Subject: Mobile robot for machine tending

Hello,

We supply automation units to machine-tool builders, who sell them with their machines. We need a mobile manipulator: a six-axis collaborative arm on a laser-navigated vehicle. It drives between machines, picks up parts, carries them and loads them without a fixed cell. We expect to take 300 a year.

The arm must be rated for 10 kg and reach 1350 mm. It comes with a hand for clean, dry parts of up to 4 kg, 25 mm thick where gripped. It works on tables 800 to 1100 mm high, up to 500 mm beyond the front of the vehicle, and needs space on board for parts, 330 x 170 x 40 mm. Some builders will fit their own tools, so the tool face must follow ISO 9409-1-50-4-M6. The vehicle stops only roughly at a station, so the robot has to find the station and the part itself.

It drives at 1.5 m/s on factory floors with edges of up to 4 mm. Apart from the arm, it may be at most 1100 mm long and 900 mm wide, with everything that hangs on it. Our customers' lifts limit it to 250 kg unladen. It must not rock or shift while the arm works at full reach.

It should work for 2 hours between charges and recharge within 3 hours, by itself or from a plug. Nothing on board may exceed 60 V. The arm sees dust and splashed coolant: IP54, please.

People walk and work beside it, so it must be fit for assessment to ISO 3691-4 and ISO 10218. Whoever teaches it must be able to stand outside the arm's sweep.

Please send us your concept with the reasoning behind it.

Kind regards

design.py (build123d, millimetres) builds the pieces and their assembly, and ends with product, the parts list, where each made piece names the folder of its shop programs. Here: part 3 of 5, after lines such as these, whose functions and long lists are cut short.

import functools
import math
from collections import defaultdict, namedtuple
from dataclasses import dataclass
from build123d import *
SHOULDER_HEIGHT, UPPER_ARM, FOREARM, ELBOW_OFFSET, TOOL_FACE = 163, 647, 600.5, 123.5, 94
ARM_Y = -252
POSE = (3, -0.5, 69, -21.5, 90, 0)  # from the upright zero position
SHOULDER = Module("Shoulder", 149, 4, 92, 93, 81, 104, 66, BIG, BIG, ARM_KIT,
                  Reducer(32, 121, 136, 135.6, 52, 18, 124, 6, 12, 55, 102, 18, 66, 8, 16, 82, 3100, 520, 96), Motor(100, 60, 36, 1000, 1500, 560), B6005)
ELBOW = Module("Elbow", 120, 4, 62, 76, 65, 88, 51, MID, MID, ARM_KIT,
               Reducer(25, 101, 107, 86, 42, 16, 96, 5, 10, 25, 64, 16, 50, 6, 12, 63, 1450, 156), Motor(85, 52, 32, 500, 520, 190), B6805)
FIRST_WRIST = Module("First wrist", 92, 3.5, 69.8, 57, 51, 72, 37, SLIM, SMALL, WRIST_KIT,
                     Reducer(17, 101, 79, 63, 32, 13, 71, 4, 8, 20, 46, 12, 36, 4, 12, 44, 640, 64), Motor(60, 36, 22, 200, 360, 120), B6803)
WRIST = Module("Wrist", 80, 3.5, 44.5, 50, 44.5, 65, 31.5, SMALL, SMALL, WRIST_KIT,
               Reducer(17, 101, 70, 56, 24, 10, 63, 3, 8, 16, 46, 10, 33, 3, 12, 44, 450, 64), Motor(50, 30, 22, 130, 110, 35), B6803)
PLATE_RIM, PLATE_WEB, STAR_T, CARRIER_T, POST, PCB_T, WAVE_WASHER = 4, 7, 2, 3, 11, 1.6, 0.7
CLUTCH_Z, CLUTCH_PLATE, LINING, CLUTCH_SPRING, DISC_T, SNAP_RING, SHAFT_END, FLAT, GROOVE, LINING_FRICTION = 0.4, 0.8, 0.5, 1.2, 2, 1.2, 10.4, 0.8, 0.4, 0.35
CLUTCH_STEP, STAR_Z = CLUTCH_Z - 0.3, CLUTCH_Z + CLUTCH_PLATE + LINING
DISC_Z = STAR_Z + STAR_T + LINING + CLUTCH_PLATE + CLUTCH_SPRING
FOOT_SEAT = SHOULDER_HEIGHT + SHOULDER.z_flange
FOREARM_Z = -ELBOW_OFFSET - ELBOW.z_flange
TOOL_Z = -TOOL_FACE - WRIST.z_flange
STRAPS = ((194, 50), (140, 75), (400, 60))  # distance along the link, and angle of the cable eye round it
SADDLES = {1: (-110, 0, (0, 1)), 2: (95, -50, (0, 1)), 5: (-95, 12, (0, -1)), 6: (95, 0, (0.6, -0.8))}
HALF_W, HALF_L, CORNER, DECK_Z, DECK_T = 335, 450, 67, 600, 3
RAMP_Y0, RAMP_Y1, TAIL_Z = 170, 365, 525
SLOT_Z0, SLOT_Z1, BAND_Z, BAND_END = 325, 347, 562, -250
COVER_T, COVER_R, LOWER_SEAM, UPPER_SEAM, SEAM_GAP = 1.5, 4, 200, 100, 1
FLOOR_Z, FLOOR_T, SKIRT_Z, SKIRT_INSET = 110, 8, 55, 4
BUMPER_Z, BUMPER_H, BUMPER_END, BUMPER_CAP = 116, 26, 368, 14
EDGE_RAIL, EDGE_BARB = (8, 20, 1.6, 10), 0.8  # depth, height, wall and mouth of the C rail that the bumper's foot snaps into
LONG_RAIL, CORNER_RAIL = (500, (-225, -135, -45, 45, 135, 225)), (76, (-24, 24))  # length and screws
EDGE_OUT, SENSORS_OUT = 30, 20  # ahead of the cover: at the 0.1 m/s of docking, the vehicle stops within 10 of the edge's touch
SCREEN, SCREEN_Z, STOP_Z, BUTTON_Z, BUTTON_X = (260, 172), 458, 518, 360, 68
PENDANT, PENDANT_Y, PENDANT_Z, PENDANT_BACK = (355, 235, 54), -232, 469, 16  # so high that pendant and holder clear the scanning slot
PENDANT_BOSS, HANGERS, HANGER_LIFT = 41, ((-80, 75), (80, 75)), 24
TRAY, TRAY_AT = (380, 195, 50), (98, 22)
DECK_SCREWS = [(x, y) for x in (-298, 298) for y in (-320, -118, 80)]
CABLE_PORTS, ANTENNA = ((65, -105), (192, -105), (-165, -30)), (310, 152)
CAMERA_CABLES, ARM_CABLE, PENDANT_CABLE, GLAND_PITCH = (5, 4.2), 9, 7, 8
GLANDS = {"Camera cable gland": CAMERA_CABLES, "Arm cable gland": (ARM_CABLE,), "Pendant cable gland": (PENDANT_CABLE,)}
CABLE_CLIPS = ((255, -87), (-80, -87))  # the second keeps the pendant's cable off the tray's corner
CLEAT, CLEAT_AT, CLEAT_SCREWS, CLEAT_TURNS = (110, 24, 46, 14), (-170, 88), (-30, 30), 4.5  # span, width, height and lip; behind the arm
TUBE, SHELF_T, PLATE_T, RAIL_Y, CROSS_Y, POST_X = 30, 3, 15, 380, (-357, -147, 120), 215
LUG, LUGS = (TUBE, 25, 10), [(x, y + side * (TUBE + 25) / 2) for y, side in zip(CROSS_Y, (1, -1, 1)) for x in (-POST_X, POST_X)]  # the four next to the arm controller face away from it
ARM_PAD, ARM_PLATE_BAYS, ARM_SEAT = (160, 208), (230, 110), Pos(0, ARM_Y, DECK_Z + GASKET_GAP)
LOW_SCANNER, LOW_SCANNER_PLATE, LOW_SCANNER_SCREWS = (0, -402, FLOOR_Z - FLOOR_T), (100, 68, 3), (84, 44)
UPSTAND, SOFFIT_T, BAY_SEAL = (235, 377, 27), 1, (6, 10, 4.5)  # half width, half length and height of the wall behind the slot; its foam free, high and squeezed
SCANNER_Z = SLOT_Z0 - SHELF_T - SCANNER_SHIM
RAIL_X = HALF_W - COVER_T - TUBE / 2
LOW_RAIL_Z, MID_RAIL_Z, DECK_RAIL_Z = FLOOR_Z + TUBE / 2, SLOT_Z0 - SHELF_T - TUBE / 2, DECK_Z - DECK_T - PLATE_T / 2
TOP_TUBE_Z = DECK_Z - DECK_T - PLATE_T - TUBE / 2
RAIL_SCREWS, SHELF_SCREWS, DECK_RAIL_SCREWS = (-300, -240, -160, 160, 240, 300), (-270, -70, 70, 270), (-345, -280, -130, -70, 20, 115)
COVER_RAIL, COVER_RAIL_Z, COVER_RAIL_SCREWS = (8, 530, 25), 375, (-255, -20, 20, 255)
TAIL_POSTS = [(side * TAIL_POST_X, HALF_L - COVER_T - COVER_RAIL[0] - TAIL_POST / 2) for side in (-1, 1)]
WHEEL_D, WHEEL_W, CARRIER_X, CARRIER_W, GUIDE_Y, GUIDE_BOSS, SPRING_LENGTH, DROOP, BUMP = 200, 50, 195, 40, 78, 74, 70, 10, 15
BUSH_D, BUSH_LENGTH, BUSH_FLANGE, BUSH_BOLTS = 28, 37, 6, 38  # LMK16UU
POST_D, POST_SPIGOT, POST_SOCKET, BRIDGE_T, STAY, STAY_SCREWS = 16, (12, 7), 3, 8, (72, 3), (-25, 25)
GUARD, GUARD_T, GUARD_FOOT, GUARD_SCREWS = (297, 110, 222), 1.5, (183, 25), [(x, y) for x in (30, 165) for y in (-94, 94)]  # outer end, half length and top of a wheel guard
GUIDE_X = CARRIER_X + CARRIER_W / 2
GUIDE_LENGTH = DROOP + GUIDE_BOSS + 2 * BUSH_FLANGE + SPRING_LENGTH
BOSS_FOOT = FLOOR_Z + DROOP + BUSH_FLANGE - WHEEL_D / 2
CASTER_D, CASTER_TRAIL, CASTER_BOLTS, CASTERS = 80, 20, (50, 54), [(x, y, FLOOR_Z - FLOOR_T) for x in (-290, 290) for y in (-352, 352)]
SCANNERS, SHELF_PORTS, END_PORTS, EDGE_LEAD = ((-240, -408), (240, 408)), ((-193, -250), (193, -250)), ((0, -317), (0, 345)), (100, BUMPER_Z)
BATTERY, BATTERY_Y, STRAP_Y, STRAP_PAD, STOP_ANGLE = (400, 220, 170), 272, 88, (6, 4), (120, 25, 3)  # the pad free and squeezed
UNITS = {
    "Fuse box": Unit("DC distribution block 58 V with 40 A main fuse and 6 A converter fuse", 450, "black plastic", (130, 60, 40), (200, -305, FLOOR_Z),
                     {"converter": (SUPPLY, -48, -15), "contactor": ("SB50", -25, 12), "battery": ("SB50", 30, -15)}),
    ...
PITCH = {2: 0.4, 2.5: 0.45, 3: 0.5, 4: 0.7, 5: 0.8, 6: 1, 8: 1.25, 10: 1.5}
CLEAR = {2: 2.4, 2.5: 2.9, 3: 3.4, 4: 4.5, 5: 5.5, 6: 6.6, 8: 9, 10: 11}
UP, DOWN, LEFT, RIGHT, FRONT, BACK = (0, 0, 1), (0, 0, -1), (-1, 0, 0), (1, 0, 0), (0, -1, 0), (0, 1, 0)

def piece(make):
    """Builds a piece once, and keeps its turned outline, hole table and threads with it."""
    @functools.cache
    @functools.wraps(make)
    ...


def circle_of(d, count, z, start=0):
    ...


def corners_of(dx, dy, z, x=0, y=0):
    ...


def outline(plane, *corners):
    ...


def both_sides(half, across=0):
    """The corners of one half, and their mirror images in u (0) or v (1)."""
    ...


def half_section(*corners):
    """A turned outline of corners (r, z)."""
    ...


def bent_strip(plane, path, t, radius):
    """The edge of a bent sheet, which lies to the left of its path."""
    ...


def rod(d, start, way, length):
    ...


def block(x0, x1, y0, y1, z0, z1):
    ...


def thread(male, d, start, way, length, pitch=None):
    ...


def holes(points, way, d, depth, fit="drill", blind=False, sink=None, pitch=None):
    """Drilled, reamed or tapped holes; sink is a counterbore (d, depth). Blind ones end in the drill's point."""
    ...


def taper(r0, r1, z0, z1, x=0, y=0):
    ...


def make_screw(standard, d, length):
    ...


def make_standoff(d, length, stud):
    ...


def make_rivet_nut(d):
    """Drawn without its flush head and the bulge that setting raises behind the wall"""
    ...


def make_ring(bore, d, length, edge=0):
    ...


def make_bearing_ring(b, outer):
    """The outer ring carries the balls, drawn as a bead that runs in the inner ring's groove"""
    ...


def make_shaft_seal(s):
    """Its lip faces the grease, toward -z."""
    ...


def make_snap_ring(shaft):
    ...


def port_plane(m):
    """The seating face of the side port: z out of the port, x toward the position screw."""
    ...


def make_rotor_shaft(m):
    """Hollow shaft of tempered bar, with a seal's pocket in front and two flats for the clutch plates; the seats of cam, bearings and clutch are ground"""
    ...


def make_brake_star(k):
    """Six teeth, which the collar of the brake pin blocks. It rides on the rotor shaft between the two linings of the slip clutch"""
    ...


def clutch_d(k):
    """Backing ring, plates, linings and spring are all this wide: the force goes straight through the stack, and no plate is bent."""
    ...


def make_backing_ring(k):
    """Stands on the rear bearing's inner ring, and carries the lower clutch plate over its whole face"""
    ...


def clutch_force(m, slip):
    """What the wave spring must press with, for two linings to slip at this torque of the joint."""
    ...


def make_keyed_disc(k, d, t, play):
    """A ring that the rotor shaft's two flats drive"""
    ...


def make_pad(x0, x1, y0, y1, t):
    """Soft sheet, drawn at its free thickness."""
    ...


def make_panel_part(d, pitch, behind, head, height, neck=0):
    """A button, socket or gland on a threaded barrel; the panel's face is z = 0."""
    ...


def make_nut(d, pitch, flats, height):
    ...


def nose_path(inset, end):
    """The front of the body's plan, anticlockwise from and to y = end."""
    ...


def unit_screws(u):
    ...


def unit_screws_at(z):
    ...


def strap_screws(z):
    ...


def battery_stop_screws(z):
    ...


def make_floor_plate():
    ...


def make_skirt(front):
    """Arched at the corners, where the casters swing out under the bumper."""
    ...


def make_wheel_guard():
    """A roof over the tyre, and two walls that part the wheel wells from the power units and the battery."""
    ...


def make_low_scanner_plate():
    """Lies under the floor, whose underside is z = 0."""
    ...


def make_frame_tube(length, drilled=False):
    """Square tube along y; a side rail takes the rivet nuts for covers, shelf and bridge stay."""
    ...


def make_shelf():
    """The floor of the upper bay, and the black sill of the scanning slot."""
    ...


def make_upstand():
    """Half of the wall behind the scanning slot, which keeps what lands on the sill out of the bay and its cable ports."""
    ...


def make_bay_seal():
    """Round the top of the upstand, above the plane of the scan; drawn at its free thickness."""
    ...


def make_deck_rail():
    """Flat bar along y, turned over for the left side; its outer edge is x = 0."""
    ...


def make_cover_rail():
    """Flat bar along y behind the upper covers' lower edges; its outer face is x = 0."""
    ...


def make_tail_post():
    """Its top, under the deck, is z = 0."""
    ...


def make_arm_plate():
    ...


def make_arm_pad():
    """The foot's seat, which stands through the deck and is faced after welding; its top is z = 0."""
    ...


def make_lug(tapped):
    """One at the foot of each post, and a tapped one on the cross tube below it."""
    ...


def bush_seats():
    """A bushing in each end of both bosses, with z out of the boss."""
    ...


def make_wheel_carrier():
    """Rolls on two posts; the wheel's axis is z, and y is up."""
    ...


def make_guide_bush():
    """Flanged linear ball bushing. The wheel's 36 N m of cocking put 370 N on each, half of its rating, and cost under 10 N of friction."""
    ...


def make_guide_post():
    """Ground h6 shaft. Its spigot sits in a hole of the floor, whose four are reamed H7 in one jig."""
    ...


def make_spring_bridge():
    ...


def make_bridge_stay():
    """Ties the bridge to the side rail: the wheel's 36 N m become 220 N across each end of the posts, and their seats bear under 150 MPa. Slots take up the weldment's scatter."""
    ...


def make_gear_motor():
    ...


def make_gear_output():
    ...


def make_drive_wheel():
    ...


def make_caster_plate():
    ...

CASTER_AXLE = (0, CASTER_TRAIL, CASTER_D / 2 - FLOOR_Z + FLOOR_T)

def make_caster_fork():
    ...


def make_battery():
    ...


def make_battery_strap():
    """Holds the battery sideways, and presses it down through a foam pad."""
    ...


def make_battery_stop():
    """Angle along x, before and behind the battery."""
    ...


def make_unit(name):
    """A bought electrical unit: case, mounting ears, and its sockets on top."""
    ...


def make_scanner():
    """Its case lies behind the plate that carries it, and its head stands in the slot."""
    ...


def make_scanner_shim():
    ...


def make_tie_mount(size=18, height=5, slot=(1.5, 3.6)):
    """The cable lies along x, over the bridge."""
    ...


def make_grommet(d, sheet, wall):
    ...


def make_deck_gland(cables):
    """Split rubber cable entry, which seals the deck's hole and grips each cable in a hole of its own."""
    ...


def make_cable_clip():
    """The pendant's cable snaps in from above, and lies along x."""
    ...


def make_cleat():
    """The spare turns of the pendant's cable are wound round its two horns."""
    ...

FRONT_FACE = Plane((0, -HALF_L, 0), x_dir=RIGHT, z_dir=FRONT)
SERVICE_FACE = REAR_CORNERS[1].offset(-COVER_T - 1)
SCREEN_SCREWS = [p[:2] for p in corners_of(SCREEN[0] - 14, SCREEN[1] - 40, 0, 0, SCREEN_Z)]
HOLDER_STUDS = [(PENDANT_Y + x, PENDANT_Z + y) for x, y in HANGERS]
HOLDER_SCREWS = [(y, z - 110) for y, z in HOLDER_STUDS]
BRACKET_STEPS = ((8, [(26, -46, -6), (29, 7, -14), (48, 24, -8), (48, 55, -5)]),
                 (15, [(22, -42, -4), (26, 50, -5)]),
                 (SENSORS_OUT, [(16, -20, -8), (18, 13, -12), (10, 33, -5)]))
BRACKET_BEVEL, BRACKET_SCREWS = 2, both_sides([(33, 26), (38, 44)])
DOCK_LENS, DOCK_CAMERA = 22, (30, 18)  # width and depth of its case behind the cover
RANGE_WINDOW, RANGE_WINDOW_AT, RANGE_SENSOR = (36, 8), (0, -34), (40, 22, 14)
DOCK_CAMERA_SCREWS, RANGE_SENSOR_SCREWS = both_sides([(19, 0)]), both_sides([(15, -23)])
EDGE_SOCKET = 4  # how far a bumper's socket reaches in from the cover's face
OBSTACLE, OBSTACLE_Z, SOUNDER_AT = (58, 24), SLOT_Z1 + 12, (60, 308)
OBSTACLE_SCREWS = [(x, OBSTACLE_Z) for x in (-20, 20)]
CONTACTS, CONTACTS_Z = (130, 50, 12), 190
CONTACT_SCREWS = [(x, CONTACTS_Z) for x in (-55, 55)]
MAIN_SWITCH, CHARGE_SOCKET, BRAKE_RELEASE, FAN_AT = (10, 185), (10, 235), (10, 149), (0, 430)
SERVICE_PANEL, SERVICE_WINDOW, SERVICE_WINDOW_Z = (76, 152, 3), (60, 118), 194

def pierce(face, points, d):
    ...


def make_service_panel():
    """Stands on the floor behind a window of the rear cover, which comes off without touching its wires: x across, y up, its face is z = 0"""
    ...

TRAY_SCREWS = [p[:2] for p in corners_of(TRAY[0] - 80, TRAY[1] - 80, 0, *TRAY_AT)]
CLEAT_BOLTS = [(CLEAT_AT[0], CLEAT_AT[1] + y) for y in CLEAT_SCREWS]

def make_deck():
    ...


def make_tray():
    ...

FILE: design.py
@piece
def make_sill_strip():
    """The dark strip along the foot of each side; its back is x = 0."""
    with BuildPart() as strip:
        with BuildSketch(Plane.YZ):
            with Locations((0, BUMPER_Z)):
                RectangleRounded(2 * (RAIL_SCREWS[-1] + 12), 30, 2)
            with Locations(*[(y, LOW_RAIL_Z) for y in RAIL_SCREWS]):
                Circle(2.5, mode=Mode.SUBTRACT)
        extrude(amount=3)
    return strip.part


@piece
def make_safety_edge(wraps):
    """Rubber switching profile with two end caps: its barbed foot snaps into the rails, and its lips cover them. In front it wraps both chamfers."""
    depth, height, wall, mouth = EDGE_RAIL
    skin = [(EDGE_OUT, BUMPER_H / 2 - 1.5, -11), (0, BUMPER_H / 2)]
    foot = [(0, height / 2 + 0.2), (depth, height / 2 + 0.2), (depth, mouth / 2), (depth - wall, mouth / 2), (depth - wall, mouth / 2 + EDGE_BARB), (depth - wall - 2, mouth / 2 - 0.5)]
    corners = nose_path(0, -BUMPER_END) if wraps else [(side * (LONG_RAIL[0] / 2 + 0.5), -HALF_L) for side in (-1, 1)]
    with BuildPart() as edge:
        with BuildLine(Plane.XY.offset(BUMPER_Z)) as path:
            FilletPolyline(*corners, radius=COVER_R + COVER_T) if wraps else Line(*corners)
        ways = [(Vector(b) - Vector(a)).normalized() for a, b in (corners[:2], corners[-2:])]
        ends = [Plane((*at, BUMPER_Z), x_dir=along.cross(Vector(UP)), z_dir=along) for at, along in zip((corners[0], corners[-1]), ways)]
        sweep(outline(ends[0], *both_sides(skin + foot, 1)), path.line)
        for end, side in zip(ends, (-1, 1)):
            cap = extrude(outline(end, *both_sides(skin, 1)), amount=BUMPER_CAP, dir=end.z_dir * side, mode=Mode.PRIVATE)
            rim = cap.edges().group_by(Axis(end.origin, end.z_dir * side))[-1].sort_by(Axis(end.origin, end.x_dir))[1:]
            add(cap.fillet(9, rim))
        add(rod(8, FRONT_FACE.from_local_coords((*EDGE_LEAD, depth)), BACK, depth + EDGE_SOCKET))
    return edge.part


@piece
def make_screen_case(w, h, thick, window, back, tapped):
    """A touch panel: a bezel before the face z = 0, its case behind."""
    with BuildPart() as case:
        with BuildSketch():
            RectangleRounded(w, h, 9)
        extrude(amount=thick)
        add(block(-window[0] / 2, window[0] / 2, -window[1] / 2, window[1] / 2, thick - 1, thick), mode=Mode.SUBTRACT)
        add(block(16 - w / 2, w / 2 - 16, 11 - h / 2, h / 2 - 11, -back, 0))
        if tapped:
            holes([(x, z - SCREEN_Z, 0) for x, z in SCREEN_SCREWS], UP, 4, 6, "tap")
    return case.part


@piece
def make_glass(w, h):
    with BuildPart() as glass:
        Box(w, h, 1, align=(Align.CENTER, Align.CENTER, Align.MAX))
    return glass.part


@piece
def make_sensor_bracket():
    """Lies on the front face: x across, y up, z forward. Camera and range sensor look out through it, and are screwed to it from inside."""
    with BuildPart() as bracket:
        for out, half in BRACKET_STEPS:
            extrude(outline(Plane.XY, *both_sides(half)), amount=out, dir=UP)
            chamfer(bracket.edges().group_by(Axis.Z)[-1], BRACKET_BEVEL)
        with BuildSketch():
            Circle(DOCK_LENS / 2 + 0.25)
            with Locations(RANGE_WINDOW_AT):
                SlotOverall(*RANGE_WINDOW)
        extrude(amount=SENSORS_OUT, mode=Mode.SUBTRACT)
        wings = BRACKET_STEPS[0][0]
        holes([(*p, wings) for p in BRACKET_SCREWS], DOWN, CLEAR[4], wings)
        holes([(*p, 0) for p in DOCK_CAMERA_SCREWS + RANGE_SENSOR_SCREWS], UP, 3, 7, "tap", blind=True)
    return bracket.part


@piece
def make_obstacle_sensor():
    """Hangs on the upper cover, whose face is z = 0, wholly above the plane of the scan."""
    width, height = OBSTACLE
    with BuildPart() as sensor:
        add(block(-width / 2, width / 2, -height / 2, height / 2, 0, SENSORS_OUT))
        fillet(sensor.edges().filter_by(Axis.Y).group_by(Axis.Z)[-1], 10)
        with BuildSketch(Plane.XY.offset(SENSORS_OUT)):
            SlotOverall(32, 14)
        extrude(amount=-1, mode=Mode.SUBTRACT)
        add(rod(10, (0, 0, 0), DOWN, 5))
        holes([(x, 0, 0) for x, _ in OBSTACLE_SCREWS], UP, 4, 8, "tap")
    return sensor.part


@piece
def make_dock_camera():
    """Its flange lies on the inside of the cover, at z = 0"""
    width, depth = DOCK_CAMERA
    with BuildPart() as camera:
        for across, back in ((width, depth), (width + 16, 3)):
            with BuildSketch():
                RectangleRounded(across, width, 4)
            extrude(amount=-back)
        add(rod(14, (0, 0, -depth), DOWN, 4))
        holes([(x, 0, 0) for x, _ in DOCK_CAMERA_SCREWS], DOWN, CLEAR[3], 3)
    return camera.part


@piece
def make_range_sensor():
    """Its case lies on the inside of the cover, at z = 0; its flat dark window ends just inside the slot at the bracket's tip."""
    width, height, depth = RANGE_SENSOR
    with BuildPart() as sensor:
        with BuildSketch():
            with Locations((0, 5)):
                RectangleRounded(width, height, 3)
        extrude(amount=-depth)
        with BuildSketch():
            SlotOverall(RANGE_WINDOW[0] - 0.5, RANGE_WINDOW[1] - 0.5)
        extrude(amount=COVER_T + BRACKET_STEPS[1][0] - 0.5)
        add(rod(9, (0, 5, -depth), DOWN, 6.5))
        holes([(x, y - RANGE_WINDOW_AT[1], 0) for x, y in RANGE_SENSOR_SCREWS], DOWN, CLEAR[3], depth)
    return sensor.part


@piece
def make_main_switch():
    """Its body lies behind the service panel, whose outer face is z = 0"""
    t = SERVICE_PANEL[2]
    with BuildPart() as switch:
        revolve(half_section((0, -t - 33), (22, -t - 33, 2), (22, -t), (11, -t), (11, 10), (9, 10), (9, 14), (0, 14)), Axis.Z)
        add(block(-10, 10, -3, 3, 14, 28))
        thread(True, 22, (0, 0, 10), DOWN, 10 + t, 1.5)
    return switch.part


@piece
def make_contact_plate():
    """Meets the charging station; the battery's board keeps its two strips dead until it sees the charger"""
    with BuildPart() as plate:
        with BuildSketch():
            RectangleRounded(*CONTACTS[:2], 5)
        extrude(amount=CONTACTS[2])
        add(rod(22, (0, 0, 0), DOWN, 5))
        holes([(x, 0, 0) for x, _ in CONTACT_SCREWS], UP, 4, 9, "tap")
    return plate.part


@piece
def make_fan():
    with BuildPart() as fan:
        with BuildSketch():
            RectangleRounded(80, 80, 4)
            Circle(38, mode=Mode.SUBTRACT)
            Circle(16)
            with PolarLocations(26, 7):
                Rectangle(26, 9)
        extrude(amount=-25)
        with BuildSketch(Plane.XY.offset(-25)):
            RectangleRounded(80, 80, 4)
            with GridLocations(0, 7, 1, 10):
                SlotOverall(70, 5.5, mode=Mode.SUBTRACT)
        extrude(amount=-2)
        holes(corners_of(71.5, 71.5, 0), DOWN, 4, 10, "tap")
    return fan.part


# ================================================================ teach pendant: x along it, y up, its back is z = 0
PENDANT_SCREWS = [p[:2] for p in corners_of(250, 190, 0)]
PENDANT_DRAFT, PENDANT_WALL, PENDANT_BEVEL, FASCIA_T, STOP_COLLAR = math.tan(math.radians(1)), 3, 4, 2, 4
PENDANT_CORNER, GRIP, GRIP_RIBS = 28, (50, 36, 8), (-28, -14, 0, 14, 28)  # a grip's half height at its mouth and its floor, and its depth
CORNER_GUARD, BACK_INSET = (125, -52, 3), PENDANT_WALL + 0.3  # from where along and up the two lower guards wrap the back, and down to where
PENDANT_PANEL, PANEL_X, PENDANT_STOP, PENDANT_POWER, PENDANT_GLAND = (276, 184), -16, (147, 70), (147, 25), (-68, 33)
PENDANT_ENABLE = (135, -25)  # on the back

def pendant_outline(inset, z):
    """Angled corners, and a waist at each end for the hand. A hollow corner has a negative radius, which grows with the inset."""
    (x, y), (mouth, floor, depth) = (size / 2 for size in PENDANT[:2]), GRIP
    corners = both_sides(both_sides([(x - PENDANT_CORNER, -y, 16), (x, PENDANT_CORNER - y, 16), (x, -mouth, 16), (x - depth, -floor, -12)], 1))
    moved = []
    for before, (u, v, radius), after in zip(corners[-1:] + corners[:-1], corners, corners[1:] + corners[:1]):
        a, b = (Vector(UP).cross(run).normalized() for run in (Vector(u, v) - Vector(before[:2]), Vector(after[:2]) - Vector(u, v)))
        at = Vector(u, v) + (a + b) * (inset / (1 + a.dot(b)))
        moved.append((at.X, at.Y, -abs(radius - inset)))
    return outline(Plane.XY.offset(z), *moved)


def pendant_form(inset, z, bevel=0):
    """The drafted body from the parting plane to z, where its edge is bevelled."""
    knee = z - math.copysign(bevel, z - PENDANT_BACK)
    drafted = inset + abs(knee - PENDANT_BACK) * PENDANT_DRAFT
    levels = [(inset, PENDANT_BACK), (drafted, knee)] + [(drafted + bevel, z)] * bool(bevel)
    with BuildPart() as form:
        loft([pendant_outline(*level) for level in levels], ruled=True)
    return form.part


def pendant_room():
    return pendant_form(PENDANT_WALL, PENDANT[2] - PENDANT_WALL, PENDANT_BEVEL - 1.8)


def grip_ribs():
    """Rounded ribs across the floor of both grips; they taper along the pull."""
    floor, top = PENDANT[0] / 2 - GRIP[2], PENDANT[2] - PENDANT_BEVEL - 2
    return [taper(1.9, 1.3, PENDANT_BACK, top, side * (floor - 0.7), y) for side in (-1, 1) for y in GRIP_RIBS]


def corner_guards():
    """The shell's wall runs on past the parting plane round the two lower corners."""
    x, y, z = CORNER_GUARD
    lean = (PENDANT_BACK - z) * PENDANT_DRAFT
    with BuildPart() as guards:
        for side in (-1, 1):
            loft([outline(Plane.XY.offset(level), (side * (x + d), y - d), (side * PENDANT[0], y - d), (side * PENDANT[0], -PENDANT[1]), (side * (x + d), -PENDANT[1]))
                  for level, d in ((PENDANT_BACK, 0), (z, 6))])
        add(pendant_form(0, z, 1), mode=Mode.INTERSECT)
        loft([pendant_outline(PENDANT_WALL, PENDANT_BACK), pendant_outline(PENDANT_WALL - lean, z)], ruled=True, mode=Mode.SUBTRACT)
    return guards.part


def pendant_outlet():
    return rod(16.5, (PENDANT[0] / 2 + 30, *PENDANT_GLAND), LEFT, 34)


@piece
def make_pendant_shell():
    top = PENDANT[2]
    with BuildPart() as shell:
        add([pendant_form(0, top, PENDANT_BEVEL), *grip_ribs()])
        add(pendant_room(), mode=Mode.SUBTRACT)
        add(corner_guards())
        add([taper(3, 3.2, PENDANT_BOSS, top - 2, x, y) for x, y in PENDANT_SCREWS])
        add([taper(1.2, 1.1, PENDANT_BOSS, top - PENDANT_WALL, x, y) for x, y in PENDANT_SCREWS], mode=Mode.SUBTRACT)
        with BuildSketch(Plane.XY.offset(top)):
            with Locations((PANEL_X, 0)):
                Rectangle(PENDANT_PANEL[0] - 31, PENDANT_PANEL[1] - 21)
            with Locations(PENDANT_STOP, PENDANT_POWER):
                Circle(8.25)
        extrude(amount=-PENDANT_WALL, mode=Mode.SUBTRACT)
        add(pendant_outlet(), mode=Mode.SUBTRACT)
    return shell.part


@piece
def make_pendant_fascia():
    """The black front plate, flush with the panel's bezel; it stiffens the wall under the buttons."""
    with BuildPart() as fascia:
        extrude(pendant_outline(PENDANT_BEVEL + 1, 0), amount=FASCIA_T, dir=UP)
        with BuildSketch():
            with Locations((PANEL_X, 0)):
                RectangleRounded(PENDANT_PANEL[0] + 0.6, PENDANT_PANEL[1] + 0.6, 9.3)
            with Locations(PENDANT_STOP, PENDANT_POWER):
                Circle(8.25)
        extrude(amount=FASCIA_T, mode=Mode.SUBTRACT)
    return fascia.part


def pendant_posts():
    return [taper(5.9, 5.2, 2, PENDANT_BOSS, x, y) for x, y in PENDANT_SCREWS]


def pendant_wells():
    seat = PENDANT_BOSS - 5
    return [hole for x, y in PENDANT_SCREWS for hole in (taper(3.8, 3.15, 0, seat, x, y), taper(1.75, 1.65, seat, PENDANT_BOSS, x, y))]


def pendant_back_room():
    return pendant_form(BACK_INSET + PENDANT_WALL, PENDANT_WALL, 4.2) - pendant_posts()


@piece
def make_pendant_back():
    """A bevelled tub whose lip enters the shell."""
    with BuildPart() as back:
        add(pendant_form(BACK_INSET, 0, 6))
        extrude(pendant_outline(BACK_INSET, PENDANT_BACK) - pendant_outline(BACK_INSET + 1.8, PENDANT_BACK), amount=2, dir=UP)
        add(pendant_back_room(), mode=Mode.SUBTRACT)
        add(pendant_posts())
        add(pendant_wells(), mode=Mode.SUBTRACT)
        with BuildSketch():
            with Locations(*[(x, y + 0.5 - HANGER_LIFT / 2) for x, y in HANGERS]):
                SlotCenterToCenter(HANGER_LIFT, 7, rotation=90)
        extrude(amount=PENDANT_WALL, taper=2, mode=Mode.SUBTRACT)
        add([taper(6.8, 6.7, 0, PENDANT_WALL, x, y - HANGER_LIFT) for x, y in HANGERS] + [taper(8.3, 8.2, 0, PENDANT_WALL, *PENDANT_ENABLE)], mode=Mode.SUBTRACT)
    return back.part


@piece
def make_hanger_stud():
    """Catches in a keyhole of the pendant's back"""
    with BuildPart() as stud:
        revolve(half_section((0, -8), (2, -8), (2, 0), (3, 0), (3, 7), (6, 7), (6, 9.5, 0.8), (0, 9.5)), Axis.Z)
        thread(True, 4, (0, 0, 0), DOWN, 8)
    return stud.part


@piece
def make_pendant_holder():
    """Lies on the right face: x along it, y up, z outward. Its floor follows the pendant's draft."""
    bottom, parting, out = PENDANT_Z - PENDANT[1] / 2 - 2, PENDANT_BACK + 5, PENDANT[2] + 10
    with BuildPart() as holder:
        extrude(bent_strip(Plane.YZ.offset(PENDANT_Y), [(bottom + 22, out), (bottom + (out - parting) * PENDANT_DRAFT, out), (bottom - parting * PENDANT_DRAFT, 0), (BAND_Z - 4, 0)], 2, 2), amount=100, both=True)
        fillet([e for e in holder.edges().filter_by(Axis.Z) if e.length < 2.1 and e.center().Y > bottom + 20], 6)
        pierce(Plane.XY, HOLDER_SCREWS + HOLDER_STUDS, CLEAR[4])
    return holder.part


# ================================================================ pieces, places, joins and order
PIECES, MAKERS, PLACES, BODIES = {}, {}, defaultdict(list), defaultdict(list)
JOINS, JOINTS, COUPLES, DRIVES, STOPS, SPRINGS, ORDER = [], [], [], [], [], [], []
ORANGE, WHITE, BLACK, ANODISED, RUBBER = "#e8891c paint", "#e4e6f0 paint", "black paint", "black anodised", "black rubber"
BAR, CASTING, SHEET, STEEL, THIN_STEEL = "aluminium 6061-T6", "aluminium A356", "aluminium 5052-H32", "mild steel S235", "steel DC01"
FLIP = Rot(180, 0, 0)


def made(name, material, finish, make, *sizes, **words):
    PIECES[name] = {"folder": name.lower().replace(" ", "_"), "material": material, "finish": finish, **words}
    MAKERS[name] = functools.partial(make, *sizes)
    return name


def bought(name, text, grams, finish, make, *sizes, **words):
    PIECES[name] = {"bought": text, "finish": finish, **({"grams": grams} if grams else {}), **words}
    MAKERS[name] = functools.partial(make, *sizes)
    return name


def last(name):
    return f"{name}-{len(PLACES[name])}"


def put(name, place, body="vehicle"):
    PLACES[name].append(place)
    BODIES[body].append(last(name))
    return last(name)


def point(frame, *at):
    return [round(v, 3) for v in (frame * Pos(*at)).position]


def heading(frame, way):
    return [round(v, 6) for v in (frame * Pos(*way)).position - frame.position]


def join(kind, copy, *others):
    JOINS.extend([copy, other, kind] for other in others)


def joint(name, kind, on, moves, frame, axis=UP, **words):
    JOINTS.append({"name": name, "type": kind, "on": on, "moves": moves, "at": point(frame, 0, 0, 0), "axis": heading(frame, axis), **words})


def panel_nut(d):
    pitch, flats = {16: (1, 19), 22: (1.5, 27)}[d]
    return bought(f"Panel nut M{d}", f"panel nut M{d}x{pitch}", d - 12, "nickel", make_nut, d, pitch, flats, 4)


class Bench:
    """Steps of the order, in the frame and on the body of one sub-assembly."""

    def __init__(self, frame=Location(), body="vehicle", steps=None):
        self.frame, self.body, self.steps = frame, body, [] if steps is None else steps

    def on(self, place=Location(), body=None):
        return Bench(self.frame * place, body or self.body, self.steps)

    def step(self, copies, way, travel, **words):
        first = not any("put" in s for s in self.steps)
        self.steps.append({"put": copies, **({} if first or not way else {"from": heading(self.frame, way), "travel": travel}), **words})
        return copies

    def fit_all(self, name, places, way=UP, travel=60, **words):
        return self.step([put(name, self.frame * p, self.body) for p in places], way, travel, **words)

    def fit(self, name, place=Location(), way=UP, travel=60, **words):
        return self.fit_all(name, [place], way, travel, **words)[0]

    def screws(self, standard, d, length, points, way=UP, aside=None, travel=0):
        """aside: where they come from, if something stands over their holes."""
        kind = {"ISO4762": "Cap screw", "ISO7380": "Button screw", "ISO4017": "Hex screw"}[standard]
        name = bought(f"{kind} M{d}x{length}", f"{standard} M{d}x{length}", 0, "zinc steel" if standard == "ISO7380" and d == 4 else "blackened steel", make_screw, standard, d, length)
        places = [p if isinstance(p, Location) else Plane(p, z_dir=way).location for p in points]
        if aside:
            return self.fit_all(name, places, None, path=[heading(self.frame, Vector(way) * (length + 2)), heading(self.frame, aside)])
        return self.fit_all(name, places, way, travel or length + 2)

    def mount(self, name, bench, way, travel, **words):
        self.steps.append({"group": name, "steps": bench.steps})
        self.step(["@" + name], way, travel, **words)

    def panel_part(self, name, at, d, wall):
        """A threaded part through a panel, with its nut behind."""
        copy = self.fit(name, Pos(*at))
        self.fit(panel_nut(d), Pos(*at) * Pos(0, 0, -wall - 4), DOWN, 40)
        return copy

    def rivet_nuts(self, copy, d, points, way):
        name = bought(f"Rivet nut M{d}", f"steel blind rivet nut M{d}, knurled, flush head", d - 3, "zinc steel", make_rivet_nut, d)
        join("crimp", copy, *self.fit_all(name, [Plane(p, z_dir=way).location for p in points], way, 20))

    def nuts(self, points, under):
        self.fit_all(bought("Nut M4", "ISO4032 M4", 0, "zinc steel", make_nut, 4, PITCH[4], 7, 3.2), [Pos(*p, -under - 3.2) for p in points], DOWN, 12)

    def bolts(self, points, over, under):
        """M4 button screws with nuts, through sheets that lie over and under z = 0."""
        self.screws("ISO7380", 4, 10, [(*p, over) for p in points])
        self.nuts(points, under)


# Every screw, nut and standoff in metal goes in with medium threadlocker.
SHOP = Bench(steps=ORDER)

# ---------------------------------------------------------------- chassis
UPRIGHT, ACROSS = Rot(90, 0, 0), Rot(0, 0, 90)
SIDES = {"right": Location(), "left": Rot(0, 0, 180)}
SIDE_RAIL = made("Side rail", STEEL, BLACK, make_frame_tube, 2 * RAIL_Y, True)
CROSS_TUBE = made("Cross tube", STEEL, BLACK, make_frame_tube, 2 * RAIL_X - TUBE)
# The four wheel springs press with 630 N in all. The tyres grip with 480 N: enough to start the front casters over a 5 mm edge (460 N), and for 125 N m of yaw.
# With their trail turned in and 10 kg in the hand, the casters bear 415 N m sideways before the far ones lift, 1.45 times the arm at full reach, and 385 ahead; it tips sideways at 630.
# So the controller ramps the vehicle at 1 m/s2 and J1 with 110 N m, and keeps the arm's moment about the floor, side force included, under 370 N m (J2 upright: 225 N m), in stops too.
# If the supply fails, the braking motors feed the bus, and each board holds its brake pin up through the same ramp. Only a fault in a joint drops a pin at speed: J1's clutch then slips before the vehicle slews, but J2's and J3's can still rock it.
WHEEL_SPRING, BRAKE_SPRING = dict(wire=3.2, outer=32, active_coils=8.5, free_length=100), dict(wire=0.4, outer=7, active_coils=5, free_length=10)
WHEEL_FRAMES = {side: turn * Plane((CARRIER_X, 0, WHEEL_D / 2), x_dir=BACK, z_dir=RIGHT).location for side, turn in SIDES.items()}


def spring(name, sizes, length):
    """A coil, drawn as the tube that it fills when fitted"""
    return made(name, "spring steel", "blackened steel", make_ring, sizes["outer"] - 2 * sizes["wire"], sizes["outer"], length)


def weld_chassis():
    """MIG fillets, in a jig; the rivet nuts are set after coating."""
    floor = SHOP.fit(made("Floor plate", STEEL, BLACK, make_floor_plate))
    for name, front, turn in zip(("Front skirt", "Skirt"), (True, False), SIDES.values()):
        join("weld", floor, SHOP.fit(made(name, STEEL, BLACK, make_skirt, front), turn, DOWN, 30))
    join("weld", floor, SHOP.fit(made("Service panel", STEEL, BLACK, make_service_panel), SERVICE_FACE.location))
    post, lows, rails = made("Lower post", STEEL, BLACK, make_frame_tube, MID_RAIL_Z - LOW_RAIL_Z - TUBE), [], []
    sides = [SHOP.on(turn * Pos(RAIL_X, 0, 0)) for turn in SIDES.values()]
    for side in sides:
        lows.append(side.fit(SIDE_RAIL, Pos(0, 0, LOW_RAIL_Z)))
        posts = side.fit_all(post, [Pos(0, y, (LOW_RAIL_Z + MID_RAIL_Z) / 2) * UPRIGHT for y in (CROSS_Y[0], 0, -CROSS_Y[0])])
        rails.append(side.fit(SIDE_RAIL, Pos(0, 0, MID_RAIL_Z)))
        join("weld", lows[-1], floor, *posts)
        join("weld", rails[-1], *posts)
    lug = made("Chassis lug", STEEL, BLACK, make_lug, True)
    for k, tube in enumerate(SHOP.fit_all(CROSS_TUBE, [Pos(0, y, MID_RAIL_Z) * ACROSS for y in CROSS_Y])):
        join("weld", tube, *rails, *SHOP.fit_all(lug, [Pos(*p, SLOT_Z0 - SHELF_T) for p in LUGS[2 * k:2 * k + 2]]))
    for side, low, rail in zip(sides, lows, rails):
        for copy, z in ((low, LOW_RAIL_Z), (rail, MID_RAIL_Z)):
            side.rivet_nuts(copy, 4, [(TUBE / 2, y, z) for y in RAIL_SCREWS], RIGHT)
        side.rivet_nuts(rail, 6, [(0, y, MID_RAIL_Z + TUBE / 2) for y in SHELF_SCREWS], UP)
        side.rivet_nuts(rail, 6, [(-TUBE / 2, y, MID_RAIL_Z) for y in STAY_SCREWS], LEFT)


def fit_casters():
    """Their treads lead static charge to the floor, from the bare threads of the floor plate."""
    text = f"swivel caster {CASTER_D} mm, {CASTER_TRAIL} mm trail, antistatic polyurethane under 10 Mohm, 150 kg"
    for k, at in enumerate(CASTERS, 1):
        bench, fork, wheel = SHOP.on(Pos(*at)), f"caster {k} fork", f"caster {k} wheel"
        axle = bench.frame * Pos(*CASTER_AXLE) * Rot(0, 90, 0)
        bench.step([put(bought("Caster plate", text, 250, "zinc steel", make_caster_plate), bench.frame),
                    put(bought("Caster fork", text, 380, BLACK, make_caster_fork), bench.frame, fork),
                    put(bought("Caster wheel", text, 270, "dark grey plastic", make_ring, 10.1, CASTER_D, 31.6, 3), axle * Pos(0, 0, -15.8), wheel)], DOWN, 80)
        bench.screws("ISO4762", 6, 12, corners_of(*CASTER_BOLTS, -5), DOWN, travel=FLOOR_Z)
        joint(f"caster {k} swivel", "hinge", "vehicle", fork, bench.frame)
        joint(wheel, "hinge", fork, wheel, axle)


def fit_wheel_drive(side):
    frame, sprung, wheel = WHEEL_FRAMES[side], f"{side} suspension", f"{side} wheel"
    text, seat = "servo motor 48 V 400 W with brake, 2500-line encoder and 20:1 planetary gearbox", FLOOR_Z + GUIDE_LENGTH - SPRING_LENGTH
    feet = SHOP.on(SIDES[side] * Pos(GUIDE_X, 0, 0))
    feet.fit_all(made("Guide post", "hardened shaft steel", "steel", make_guide_post), [Pos(0, y, FLOOR_Z - POST_SPIGOT[1]) for y in (-GUIDE_Y, GUIDE_Y)])
    under = [(0, y, FLOOR_Z - FLOOR_T - 3) for y in (-GUIDE_Y, GUIDE_Y)]
    feet.fit_all(bought("Post washer", "thick washer DIN 7349, 6.4 x 17 x 3", 4.6, "zinc steel", make_ring, 6.4, 17, 3), [Pos(*p) for p in under], DOWN, 20)
    feet.screws("ISO4762", 6, 16, under, DOWN)
    unit = Bench(frame, sprung)
    carrier = unit.fit(made("Wheel carrier", BAR, "aluminium", make_wheel_carrier))
    bushes = []
    for boss in (unit.on(plane.location) for plane in bush_seats()):
        bushes.append(boss.fit(bought("Guide bush", "flanged linear ball bearing LMK16UU, sealed", 105, "steel", make_guide_bush)))
        boss.screws("ISO4762", 4, 10, circle_of(BUSH_BOLTS, 4, BUSH_FLANGE - 4.1, 45))
    buffer = unit.fit(bought("Bump stop", "polyurethane bump stop with M8 stud", 45, "#d8b040 plastic", make_panel_part, 8, PITCH[8], 10, 30, SPRING_LENGTH + BUSH_FLANGE - BUMP),
                      Pos(0, BOSS_FOOT + GUIDE_BOSS, CARRIER_W / 2) * Rot(-90, 0, 0), BACK)
    motor = unit.step([put(bought("Wheel motor", text, 3300, "black paint", make_gear_motor), frame, sprung), put(bought("Gearbox output", text, 500, "steel", make_gear_output), frame, wheel)], DOWN, 60)
    unit.screws("ISO4762", 6, 20, corners_of(80, 80, -10), DOWN)
    hub = unit.on(body=wheel)
    hub.fit(bought("Drive wheel", "drive wheel 200 x 50, polyurethane on aluminium, 400 kg", 2300, "dark grey plastic", make_drive_wheel))
    hub.screws("ISO4762", 6, 25, circle_of(46, 6, CARRIER_W + 18))
    SHOP.mount(f"{side} wheel unit", unit, UP, 340)
    coils = feet.fit_all(spring("Wheel spring", WHEEL_SPRING, SPRING_LENGTH), [Pos(0, y, seat) for y in (-GUIDE_Y, GUIDE_Y)], UP, 90)
    top = FLOOR_Z + GUIDE_LENGTH
    bridge = feet.fit(made("Spring bridge", STEEL, "zinc steel", make_spring_bridge), Pos(0, 0, top))
    feet.screws("ISO4762", 8, 20, [(0, y, top + BRIDGE_T) for y in (-GUIDE_Y, GUIDE_Y)])
    well = SHOP.on(SIDES[side])
    well.fit(made("Wheel guard", SHEET, "aluminium", make_wheel_guard), way=None, path=[[0, 0, 20], [0, -8, 0], [0, 0, 300]])
    well.screws("ISO4762", 4, 8, [(*p, FLOOR_Z + GUARD_T) for p in GUARD_SCREWS])
    well.fit(made("Bridge stay", STEEL, "zinc steel", make_bridge_stay))
    feet.screws("ISO4762", 6, 10, [(0, y, top + BRIDGE_T + STAY[1]) for y in STAY_SCREWS])
    well.screws("ISO4762", 6, 20, [(RAIL_X - TUBE / 2 - STAY[1], y, MID_RAIL_Z) for y in STAY_SCREWS], LEFT)
    joint(sprung, "slide", "vehicle", sprung, frame, BACK, range=[-DROOP, BUMP])  # it goes below 0 only where the floor dips
    joint(wheel, "hinge", sprung, wheel, Pos(frame.position), RIGHT)
    STOPS.extend([{"joint": sprung, "at": -DROOP, "between": [bushes[0], "Floor plate-1"]}, {"joint": sprung, "at": BUMP, "between": [buffer, bridge]}])
    SPRINGS.extend({"copy": c, "from": ["vehicle", point(feet.frame, 0, y, top)], "to": [sprung, point(feet.frame, 0, y, seat)]} for c, y in zip(coils, (-GUIDE_Y, GUIDE_Y)))
    DRIVES.append({"joint": wheel, "by": motor, "rated": 23, "peak": 68, "speed": 860, "brake": True})


def scanner():
    return bought("Laser scanner", "safety laser scanner 24 V 4 W, 270 degrees, two OSSD outputs, two pairs of field inputs and Ethernet", 350, "black plastic", make_scanner)


def fit_low_scanner():
    """Head down, it looks ahead under the bumper, 87 above the floor, for feet and for someone who lies in the way."""
    seat = SHOP.on(Pos(*LOW_SCANNER))
    seat.fit(made("Low scanner plate", SHEET, BLACK, make_low_scanner_plate), way=DOWN)
    seat.screws("ISO7380", 4, 10, corners_of(*LOW_SCANNER_SCREWS, -LOW_SCANNER_PLATE[2]), DOWN)
    seat.fit(scanner(), Rot(0, 180, 0))
    seat.screws("ISO7380", 4, 10, corners_of(48, 48, -LOW_SCANNER_PLATE[2]), DOWN)


def fit_service_panel():
    face, t = SHOP.on(SERVICE_FACE.location), SERVICE_PANEL[2]
    face.panel_part(bought("Brake release", "key switch 16 mm, 24 V, two contacts, screw terminals", 25, "black plastic", make_panel_part, 16, 1, 24, 20, 14), BRAKE_RELEASE, 16, t)
    face.fit(bought("Main switch", "rotary battery switch for a 22 mm hole, 60 V 63 A", 110, "black plastic", make_main_switch), Pos(*MAIN_SWITCH), None, path=[heading(face.frame, (0, 0, -40)), [0, 0, 300]])
    face.fit(panel_nut(22), Pos(*MAIN_SWITCH))
    face.panel_part(bought("Charge socket", "charge socket 22 mm with cap, 58 V 30 A", 50, "black plastic", make_panel_part, 22, 1.5, 25, 28, 14), CHARGE_SOCKET, 22, t)


def fit_units(z):
    """Units that stand under the frame come in from the front."""
    for name, u in UNITS.items():
        if u.at[2] == z:
            aside = (0, -600, 150) if name in ("Fuse box", "Safety controller") else None
            path = [[0, 0, 70], [0, -600, 0]] if aside or name == "Contactor" else None
            SHOP.fit(bought(name, u.text, u.grams, u.finish, make_unit, name), Pos(*u.at), **(dict(way=None, path=path) if path else dict(travel=300)))
            SHOP.screws("ISO4762", 4, 14 if z == SLOT_Z0 else 8, [(x, y, z + 3) for x, y, _ in unit_screws(u)], aside=aside)


def fit_battery():
    """With the rear cover, the rear stop and the straps' screws off, the battery slides out to the rear."""
    bay, stop = SHOP.on(Pos(0, BATTERY_Y, FLOOR_Z)), made("Battery stop", STEEL, "zinc steel", make_battery_stop)
    bay.fit_all(stop, [turn * Pos(0, BATTERY[1] / 2 + 0.5, 0) for turn in SIDES.values()], UP, 250)
    SHOP.screws("ISO4762", 6, 10, battery_stop_screws(FLOOR_Z + STOP_ANGLE[2]))
    text = "LiFePO4 battery 48 V 50 Ah with protection board, thermistors, gauge on CAN, 40 A outlet fuse and two switched charge inlets with 30 A fuses"
    bay.fit(bought("Battery", text, 24000, "#2a4f8f paint", make_battery), way=UP, travel=250)
    pad = bought("Battery pad", f"self-adhesive foam tape 28 x {STRAP_PAD[0]}", 8, RUBBER, make_pad, 10 - BATTERY[0] / 2, BATTERY[0] / 2 - 10, -14, 14, STRAP_PAD[0], material="foam")
    for name, y in (("front", -STRAP_Y), ("rear", STRAP_Y)):
        hoop = Bench(bay.frame * Pos(0, y, 0))
        join("glue", hoop.fit(made("Battery strap", THIN_STEEL, "zinc steel", make_battery_strap)), hoop.fit(pad, Pos(0, 0, BATTERY[2] + STRAP_PAD[1] - STRAP_PAD[0]), DOWN, 200))
        bay.mount(f"{name} battery strap", hoop, UP, 250)
    SHOP.screws("ISO4762", 6, 10, strap_screws(FLOOR_Z + 2))


def grommet(d, sheet=3, wall=3):
    return bought(f"Grommet {int(d)}", f"rubber grommet for a {d:g} mm hole in {sheet} mm sheet", round(d * wall / 18, 1), RUBBER, make_grommet, d, sheet, wall, material="rubber")


def weld_cover_rails(frame, posts):
    """Rails behind the upper covers at the sides and the rear, and two struts that back the front."""
    level, rail = frame.on(Pos(0, 0, COVER_RAIL_Z)), made("Cover rail", STEEL, BLACK, make_cover_rail)
    inside_x, inside_y, start = HALF_W - COVER_T, HALF_L - COVER_T, POST_X + TUBE / 2
    reach = inside_x - COVER_RAIL[0] - start
    for k, side in enumerate((-1, 1)):
        arms = level.fit_all(made("Outrigger", STEEL, BLACK, make_frame_tube, reach), [Pos(side * (start + reach / 2), y) * ACROSS for y in CROSS_Y], (side, 0, 0))
        for arm, row in zip(arms, posts):
            join("weld", arm, row[k])
        join("weld", level.fit(rail, Pos(side * inside_x, -UPPER_SEAM) * Rot(0, 0, 90 - 90 * side), (side, 0, 0)), *arms)
    for name, row, y0, y1 in (("Front strut", posts[0], 0.5 - inside_y, CROSS_Y[0] + TUBE / 2), ("Rear strut", posts[2], CROSS_Y[2] - TUBE / 2, inside_y - COVER_RAIL[0])):
        struts = level.fit_all(made(name, STEEL, BLACK, make_frame_tube, y1 - y0), [Pos(side * (POST_X - TUBE), (y0 + y1) / 2) for side in (-1, 1)])
        for strut, post in zip(struts, row):
            join("weld", strut, post)
    rear = level.fit(rail, Pos(0, inside_y) * ACROSS, BACK)
    join("weld", rear, *struts, *frame.fit_all(made("Tail post", STEEL, BLACK, make_tail_post), [Pos(*p, TAIL_Z - DECK_T) for p in TAIL_POSTS]))


def fit_upper_frame():
    """A second weldment, which carries the arm and is screwed onto the chassis."""
    frame, under_deck = Bench(), DECK_Z - DECK_T
    shelf, length = frame.fit(made("Shelf", STEEL, BLACK, make_shelf)), TOP_TUBE_Z - TUBE / 2 - SLOT_Z0
    post, tubes, rows = made("Upper post", STEEL, BLACK, make_frame_tube, length), [], []
    for y in CROSS_Y:
        posts = frame.fit_all(post, [Pos(x, y, SLOT_Z0 + length / 2) * UPRIGHT for x in (-POST_X, POST_X)])
        tubes.append(frame.fit(CROSS_TUBE, Pos(0, y, TOP_TUBE_Z) * ACROSS))
        join("weld", shelf, *posts)
        join("weld", tubes[-1], *posts)
        rows.append(posts)
    for lug, post in zip(frame.fit_all(made("Post lug", STEEL, BLACK, make_lug, False), [Pos(*p, SLOT_Z0 + LUG[2]) for p in LUGS]), sum(rows, [])):
        join("weld", lug, post)
    walls = [frame.fit(made("Upstand", THIN_STEEL, BLACK, make_upstand), turn, heading(turn, FRONT), 400) for turn in SIDES.values()]
    join("weld", shelf, *walls)  # stitched, and sealed along the seam before coating
    weld_cover_rails(frame, rows)
    join("weld", frame.fit(made("Arm plate", STEEL, BLACK, make_arm_plate), Pos(0, ARM_Y, under_deck)), *tubes[:2])
    join("weld", frame.fit(made("Arm pad", STEEL, "steel", make_arm_pad), ARM_SEAT), "Arm plate-1")  # from its bore
    for rail in frame.fit_all(made("Deck rail", STEEL, BLACK, make_deck_rail), [Pos(0, 0, DECK_RAIL_Z) * Rot(0, a, 0) * Pos(HALF_W - COVER_T, 0, 0) for a in (0, 180)]):
        join("weld", rail, *tubes)
    frame.rivet_nuts(shelf, 4, unit_screws_at(SLOT_Z0), UP)
    corners = [turn * Pos(*SCANNERS[0], SCANNER_Z) for turn in SIDES.values()]
    frame.fit_all(made("Scanner shim", THIN_STEEL, "zinc steel", make_scanner_shim), corners, DOWN)
    frame.fit_all(scanner(), corners, DOWN)
    frame.screws("ISO7380", 4, 12, [p for at in SCANNERS for p in corners_of(48, 48, SLOT_Z0, *at)])
    frame.fit_all(grommet(60), [Pos(*p, SLOT_Z0) for p in SHELF_PORTS], UP, 20)
    frame.fit_all(grommet(40), [Pos(*p, SLOT_Z0) for p in END_PORTS], UP, 20)
    tape = bought("Bay seal", "self-adhesive closed-cell foam tape {1} x {0} with a slip film".format(*BAY_SEAL), 20, RUBBER, make_bay_seal, material="foam")
    join("glue", frame.fit(tape, way=None, in_place="wound"), *walls)
    SHOP.mount("upper frame", frame, UP, 80)
    SHOP.screws("ISO7380", 6, 16, [(x, y, SLOT_Z0) for x in (-RAIL_X, RAIL_X) for y in SHELF_SCREWS])
    SHOP.screws("ISO4762", 8, 25, [(*p, SLOT_Z0 + LUG[2]) for p in LUGS])  # each post's 525 N of pull go straight into its cross tube


MOUNTS = {}


def stick_mounts(places):
    """Each by its name: the tube that it sticks to, its place, the way it faces and the way of its cable."""
    for name, (tube, at, out, along) in places.items():
        place = Plane(at, x_dir=along, z_dir=out).location
        MOUNTS[name] = SHOP.fit(bought("Tie mount", "self-adhesive cable tie mount 18 x 18", 1, "white plastic", make_tie_mount), place, out, 20), place
        join("glue", MOUNTS[name][0], tube)


def stick_lower_mounts():
    under = MID_RAIL_Z - TUBE / 2
    stick_mounts({"rear": ("Cross tube-3", (275, CROSS_Y[2], under), DOWN, BACK), "front": ("Cross tube-2", (285, CROSS_Y[1], under), DOWN, BACK),
                  "middle": ("Lower post-2", (RAIL_X - TUBE / 2, 0, 262), LEFT, BACK),
                  ("release", 0): ("Floor plate-1", (285, 230, FLOOR_Z), UP, BACK), ("release", 1): ("Wheel guard-1", (255, 85, GUARD[2] + GUARD_T), UP, BACK),
                  ("release", 2): ("Wheel guard-1", (255, -85, GUARD[2] + GUARD_T), UP, BACK), ("release", 3): ("Floor plate-1", (150, -140, FLOOR_Z), UP, LEFT),
                  ("release", 4): ("Floor plate-1", (-80, -140, FLOOR_Z), UP, LEFT)})


def stick_upper_mounts():
    stick_mounts({(side, k, z): (f"Upper post-{2 * k + 1 + (side > 0)}", (side * (POST_X + TUBE / 2), CROSS_Y[k], z), (side, 0, 0), BACK)
                  for side, heights in ((-1, range(400, 521, 20)), (1, (400, 420, 440))) for z in heights for k in (1, 2)})
    stick_mounts({"supply": ("Upper post-4", (POST_X + TUBE / 2, CROSS_Y[1], 480), RIGHT, BACK), "left stop": ("Upper post-1", (-POST_X, CROSS_Y[0] + TUBE / 2, 490), BACK, RIGHT),
                  "right stop": ("Upper post-2", (POST_X, CROSS_Y[0] + TUBE / 2, 490), BACK, LEFT)})
    stick_mounts({f"rear {name} stop": (f"Rear strut-{n}", (side * (POST_X - TUBE), 320, COVER_RAIL_Z + TUBE / 2), UP, BACK) for n, side, name in ((1, -1, "left"), (2, 1, "right"))})


def fit_deck():
    deck = Bench()
    deck.fit(made("Deck", SHEET, WHITE, make_deck))
    top = deck.on(Pos(0, 0, DECK_Z))
    top.fit(made("Tray", SHEET, BLACK, make_tray), Pos(*TRAY_AT))
    top.bolts(TRAY_SCREWS, 2, DECK_T)
    top.panel_part(bought("Antenna", "Wi-Fi puck antenna with M16 stud", 60, "grey plastic", make_panel_part, 16, 1, 12, 30, 30), ANTENNA, 16, DECK_T)
    for (name, cables), at in zip(GLANDS.items(), CABLE_PORTS):
        text = f"split cable entry grommet for a 40 mm hole, IP54, with strain relief for {' and '.join(map(str, cables))} mm"
        top.fit(bought(name, text, 15, RUBBER, make_deck_gland, cables, material="rubber"), Pos(*at), UP, 20)
    top.fit(made("Cable cleat", SHEET, BLACK, make_cleat), Pos(*CLEAT_AT))
    top.bolts(CLEAT_BOLTS, 2, DECK_T)
    clip = bought("Cable clip", f"self-adhesive snap-in clip for a {PENDANT_CABLE} mm cable", 1, "black plastic", make_cable_clip)
    join("glue", "Deck-1", *top.fit_all(clip, [Pos(*p) for p in CABLE_CLIPS]))
    SHOP.mount("deck", deck, UP, 100)
    SHOP.screws("ISO7380", 8, 16, [(*p, DECK_Z) for p in DECK_SCREWS] + [(*p, TAIL_Z) for p in TAIL_POSTS])


# ---------------------------------------------------------------- arm
def port_of(m):
    return port_plane(m).location


def output_of(m, angle):
    return Pos(0, 0, m.z_flange) * Rot(0, 0, angle)


FOOT_FRAME = ARM_SEAT * Pos(0, 0, FOOT_SEAT)
J1 = FOOT_FRAME * output_of(SHOULDER, 180 - POSE[0]).inverse()
J2 = J1 * port_of(SHOULDER) * output_of(SHOULDER, -POSE[1]).inverse()
J3 = J2 * Pos(UPPER_ARM, 0, 0) * Rot(0, 0, 180)
ELBOW_FRAME = J3 * output_of(ELBOW, 180 + POSE[2])
J4 = ELBOW_FRAME * Pos(FOREARM, 0, FOREARM_Z) * Rot(0, 180, 0)

J5 = J4 * output_of(FIRST_WRIST, POSE[3]) * port_of(WRIST).inverse()
J6 = J5 * output_of(WRIST, POSE[4]) * port_of(WRIST).inverse()
TOOL_END = J6 * output_of(WRIST, POSE[5])
TOOL = TOOL_END * Pos(0, 0, TOOL_Z) * Rot(0, 0, 90)
HOUSINGS = (J1, J2, J3, J4, J5, J6)
FLANGES = (FOOT_FRAME, J1 * port_of(SHOULDER), ELBOW_FRAME, J5 * port_of(WRIST), J6 * port_of(WRIST), TOOL_END)
LINKS = ("vehicle", "shoulder", "upper arm", "forearm", "wrist 1", "wrist 2", "tool")
# Rated and peak N m, degrees a second. At 75 % the motors give 286, 143, 48 and 31 N m; reducers of these sizes bear 281, 140, 51 and 27 N m on average, and 459, 204, 70 and 37 at peak.
RATINGS = {SHOULDER: (280, 450, 150), ELBOW: (140, 204, 150), FIRST_WRIST: (36, 70, 180), WRIST: (24, 34, 180)}
# The brakes' clutches slip at these N m: 1.4 times the rating or more, and about half of the 892, 369, 143 and 71 N m that the reducers bear for a moment.
SLIP = {SHOULDER: 460, ELBOW: 205, FIRST_WRIST: 65, WRIST: 42}
J1_SLIP = 90  # J1 bears no weight, and the tyres hold 127 N m of yaw
MOTOR_LEADS = {SHOULDER: (14, 17), ELBOW: (18, 9), FIRST_WRIST: (22, 3), WRIST: (22, 2.5)}  # AWG, amps
# Where the power pair is held over the board before it turns down the shaft, and the size of the tie's mount
BOARD_TIES = {SHOULDER: (-16, 0, 5.1, 10), ELBOW: (-16, -11, 4, 10), FIRST_WRIST: (-9.8, -0.5, 4, 7), WRIST: (-9.8, -0.5, 4, 7)}
STRAP_FRAMES = [link * Pos(along, 0, 0) * Rot(0, 90, 0) * Rot(0, 0, angle) for link, (along, angle) in zip((J2, *[ELBOW_FRAME * Pos(0, 0, FOREARM_Z)] * 2), STRAPS)]
SADDLE_FRAMES = {n: HOUSINGS[n - 1] * Rot(0, 0, angle) * Pos(0, 0, z) for n, (angle, z, _) in SADDLES.items()}


def standoff(d, length, stud):
    return bought(f"Standoff M{d}x{length:g}", f"hex standoff M{d} x {length:g} male-female, plated brass", round(0.022 * d * d * length, 1), "nickel", make_standoff, d, length, stud)


def motor_text(m):
    return f"frameless servo motor {m.motor.d}, 48 V {m.motor.watts} W, 18 slots, 16 poles"


def shaft_seal(s):
    return bought(f"Shaft seal {s.bore}", f"rotary shaft seal G {s.bore}x{s.d}x{s.width}, NBR on a steel ring", round(s.d * s.width / 40, 1), RUBBER, make_shaft_seal, s, material="rubber NBR")


def build_rotor(m, frame, case, body):
    """Shaft, magnets, both bearings, and the seal that keeps the reducer's grease out of the bore."""
    b, rotor = m.bearing, Bench(frame, body)
    shaft = rotor.fit(made(f"{m.name} rotor shaft", "alloy steel 42CrMo4", "steel", make_rotor_shaft, m))
    magnets = rotor.fit(bought(f"{m.name} rotor", motor_text(m), m.motor.rotor_grams, "nickel", make_ring, m.motor.shaft, m.motor.bore - 1, m.z_rear - m.z_floor - 6), Pos(0, 0, m.z_floor + 4), UP, 100)
    join("glue", magnets, shaft)
    inner = bought(f"Bearing {b.name} inner ring", f"BEARING {b.name}", 0, "steel", make_bearing_ring, b, False)
    outer = bought(f"Bearing {b.name} outer ring", f"BEARING {b.name}", 0, "steel", make_bearing_ring, b, True)
    for z, way in ((m.z_front, DOWN), (m.z_rear, UP)):
        rings = rotor.step([put(inner, frame * Pos(0, 0, z), body), put(outer, frame * Pos(0, 0, z), case)], way, 50)
        join("press", rings[0], shaft)
    join("press", shaft, rotor.fit(shaft_seal(m.kit.inner_seal), Pos(0, 0, m.z_shaft), DOWN))
    return rotor, shaft, magnets


def build_clutch(m, spin):
    """The star between two sprung linings; the snap ring frees the whole stack for service."""
    k, d, slipping = m.kit, clutch_d(m.kit), spin.body.replace("rotor", "clutch")
    plate = made(f"{k.name} clutch plate", "spring steel", "blackened steel", make_keyed_disc, k, d, CLUTCH_PLATE, 0.2)
    lining = bought(f"{k.name} friction washer", f"friction washer {d} x {k.seat} x {LINING}, organic lining", round(d * d / 1800, 1), "#6b4a2f plastic", make_ring, k.seat + 0.2, d, LINING)
    spin.fit(made(f"{k.name} clutch backing ring", "steel C45", "steel", make_backing_ring, k))
    spin.fit(plate, Pos(0, 0, CLUTCH_Z))
    under = spin.fit(lining, Pos(0, 0, STAR_Z - LINING))
    star = spin.on(body=slipping).fit(made(f"{k.name} brake star", "wear steel 450 HB", "steel", make_brake_star, k), Pos(0, 0, STAR_Z))
    spin.fit(lining, Pos(0, 0, STAR_Z + STAR_T))
    spin.fit(plate, Pos(0, 0, STAR_Z + STAR_T + LINING))
    # The wave spring is drawn flat at its fitted height
    name, slip = ("J1", J1_SLIP) if spin.body == "J1 rotor" else (m.name, SLIP[m])
    text = f"nested wave spring washer for a {k.seat} mm shaft, free height 2.1, {clutch_force(m, slip)} N at {CLUTCH_SPRING}"
    spin.fit(bought(f"{name} clutch spring", text, k.seat / 8, "blackened steel", make_ring, k.seat + 0.4, d, CLUTCH_SPRING), Pos(0, 0, DISC_Z - CLUTCH_SPRING))
    text = f"incremental magnetic encoder ring {k.ring} x {k.seat} on a steel hub with two flats"
    spin.fit(bought(f"{k.name} motor encoder ring", text, round(k.ring ** 2 / 150), "dark grey plastic", make_keyed_disc, k, k.ring, DISC_T, 0), Pos(0, 0, DISC_Z))
    spin.fit(bought(f"Snap ring {k.seat}", f"circlip without lugs, SW {k.seat}", k.seat / 16, "blackened steel", make_snap_ring, k.seat, flexible=True), Pos(0, 0, DISC_Z + DISC_T))
    joint(slipping, "hinge", spin.body, slipping, spin.frame * Pos(0, 0, STAR_Z + STAR_T / 2), holds_by=[under, star])
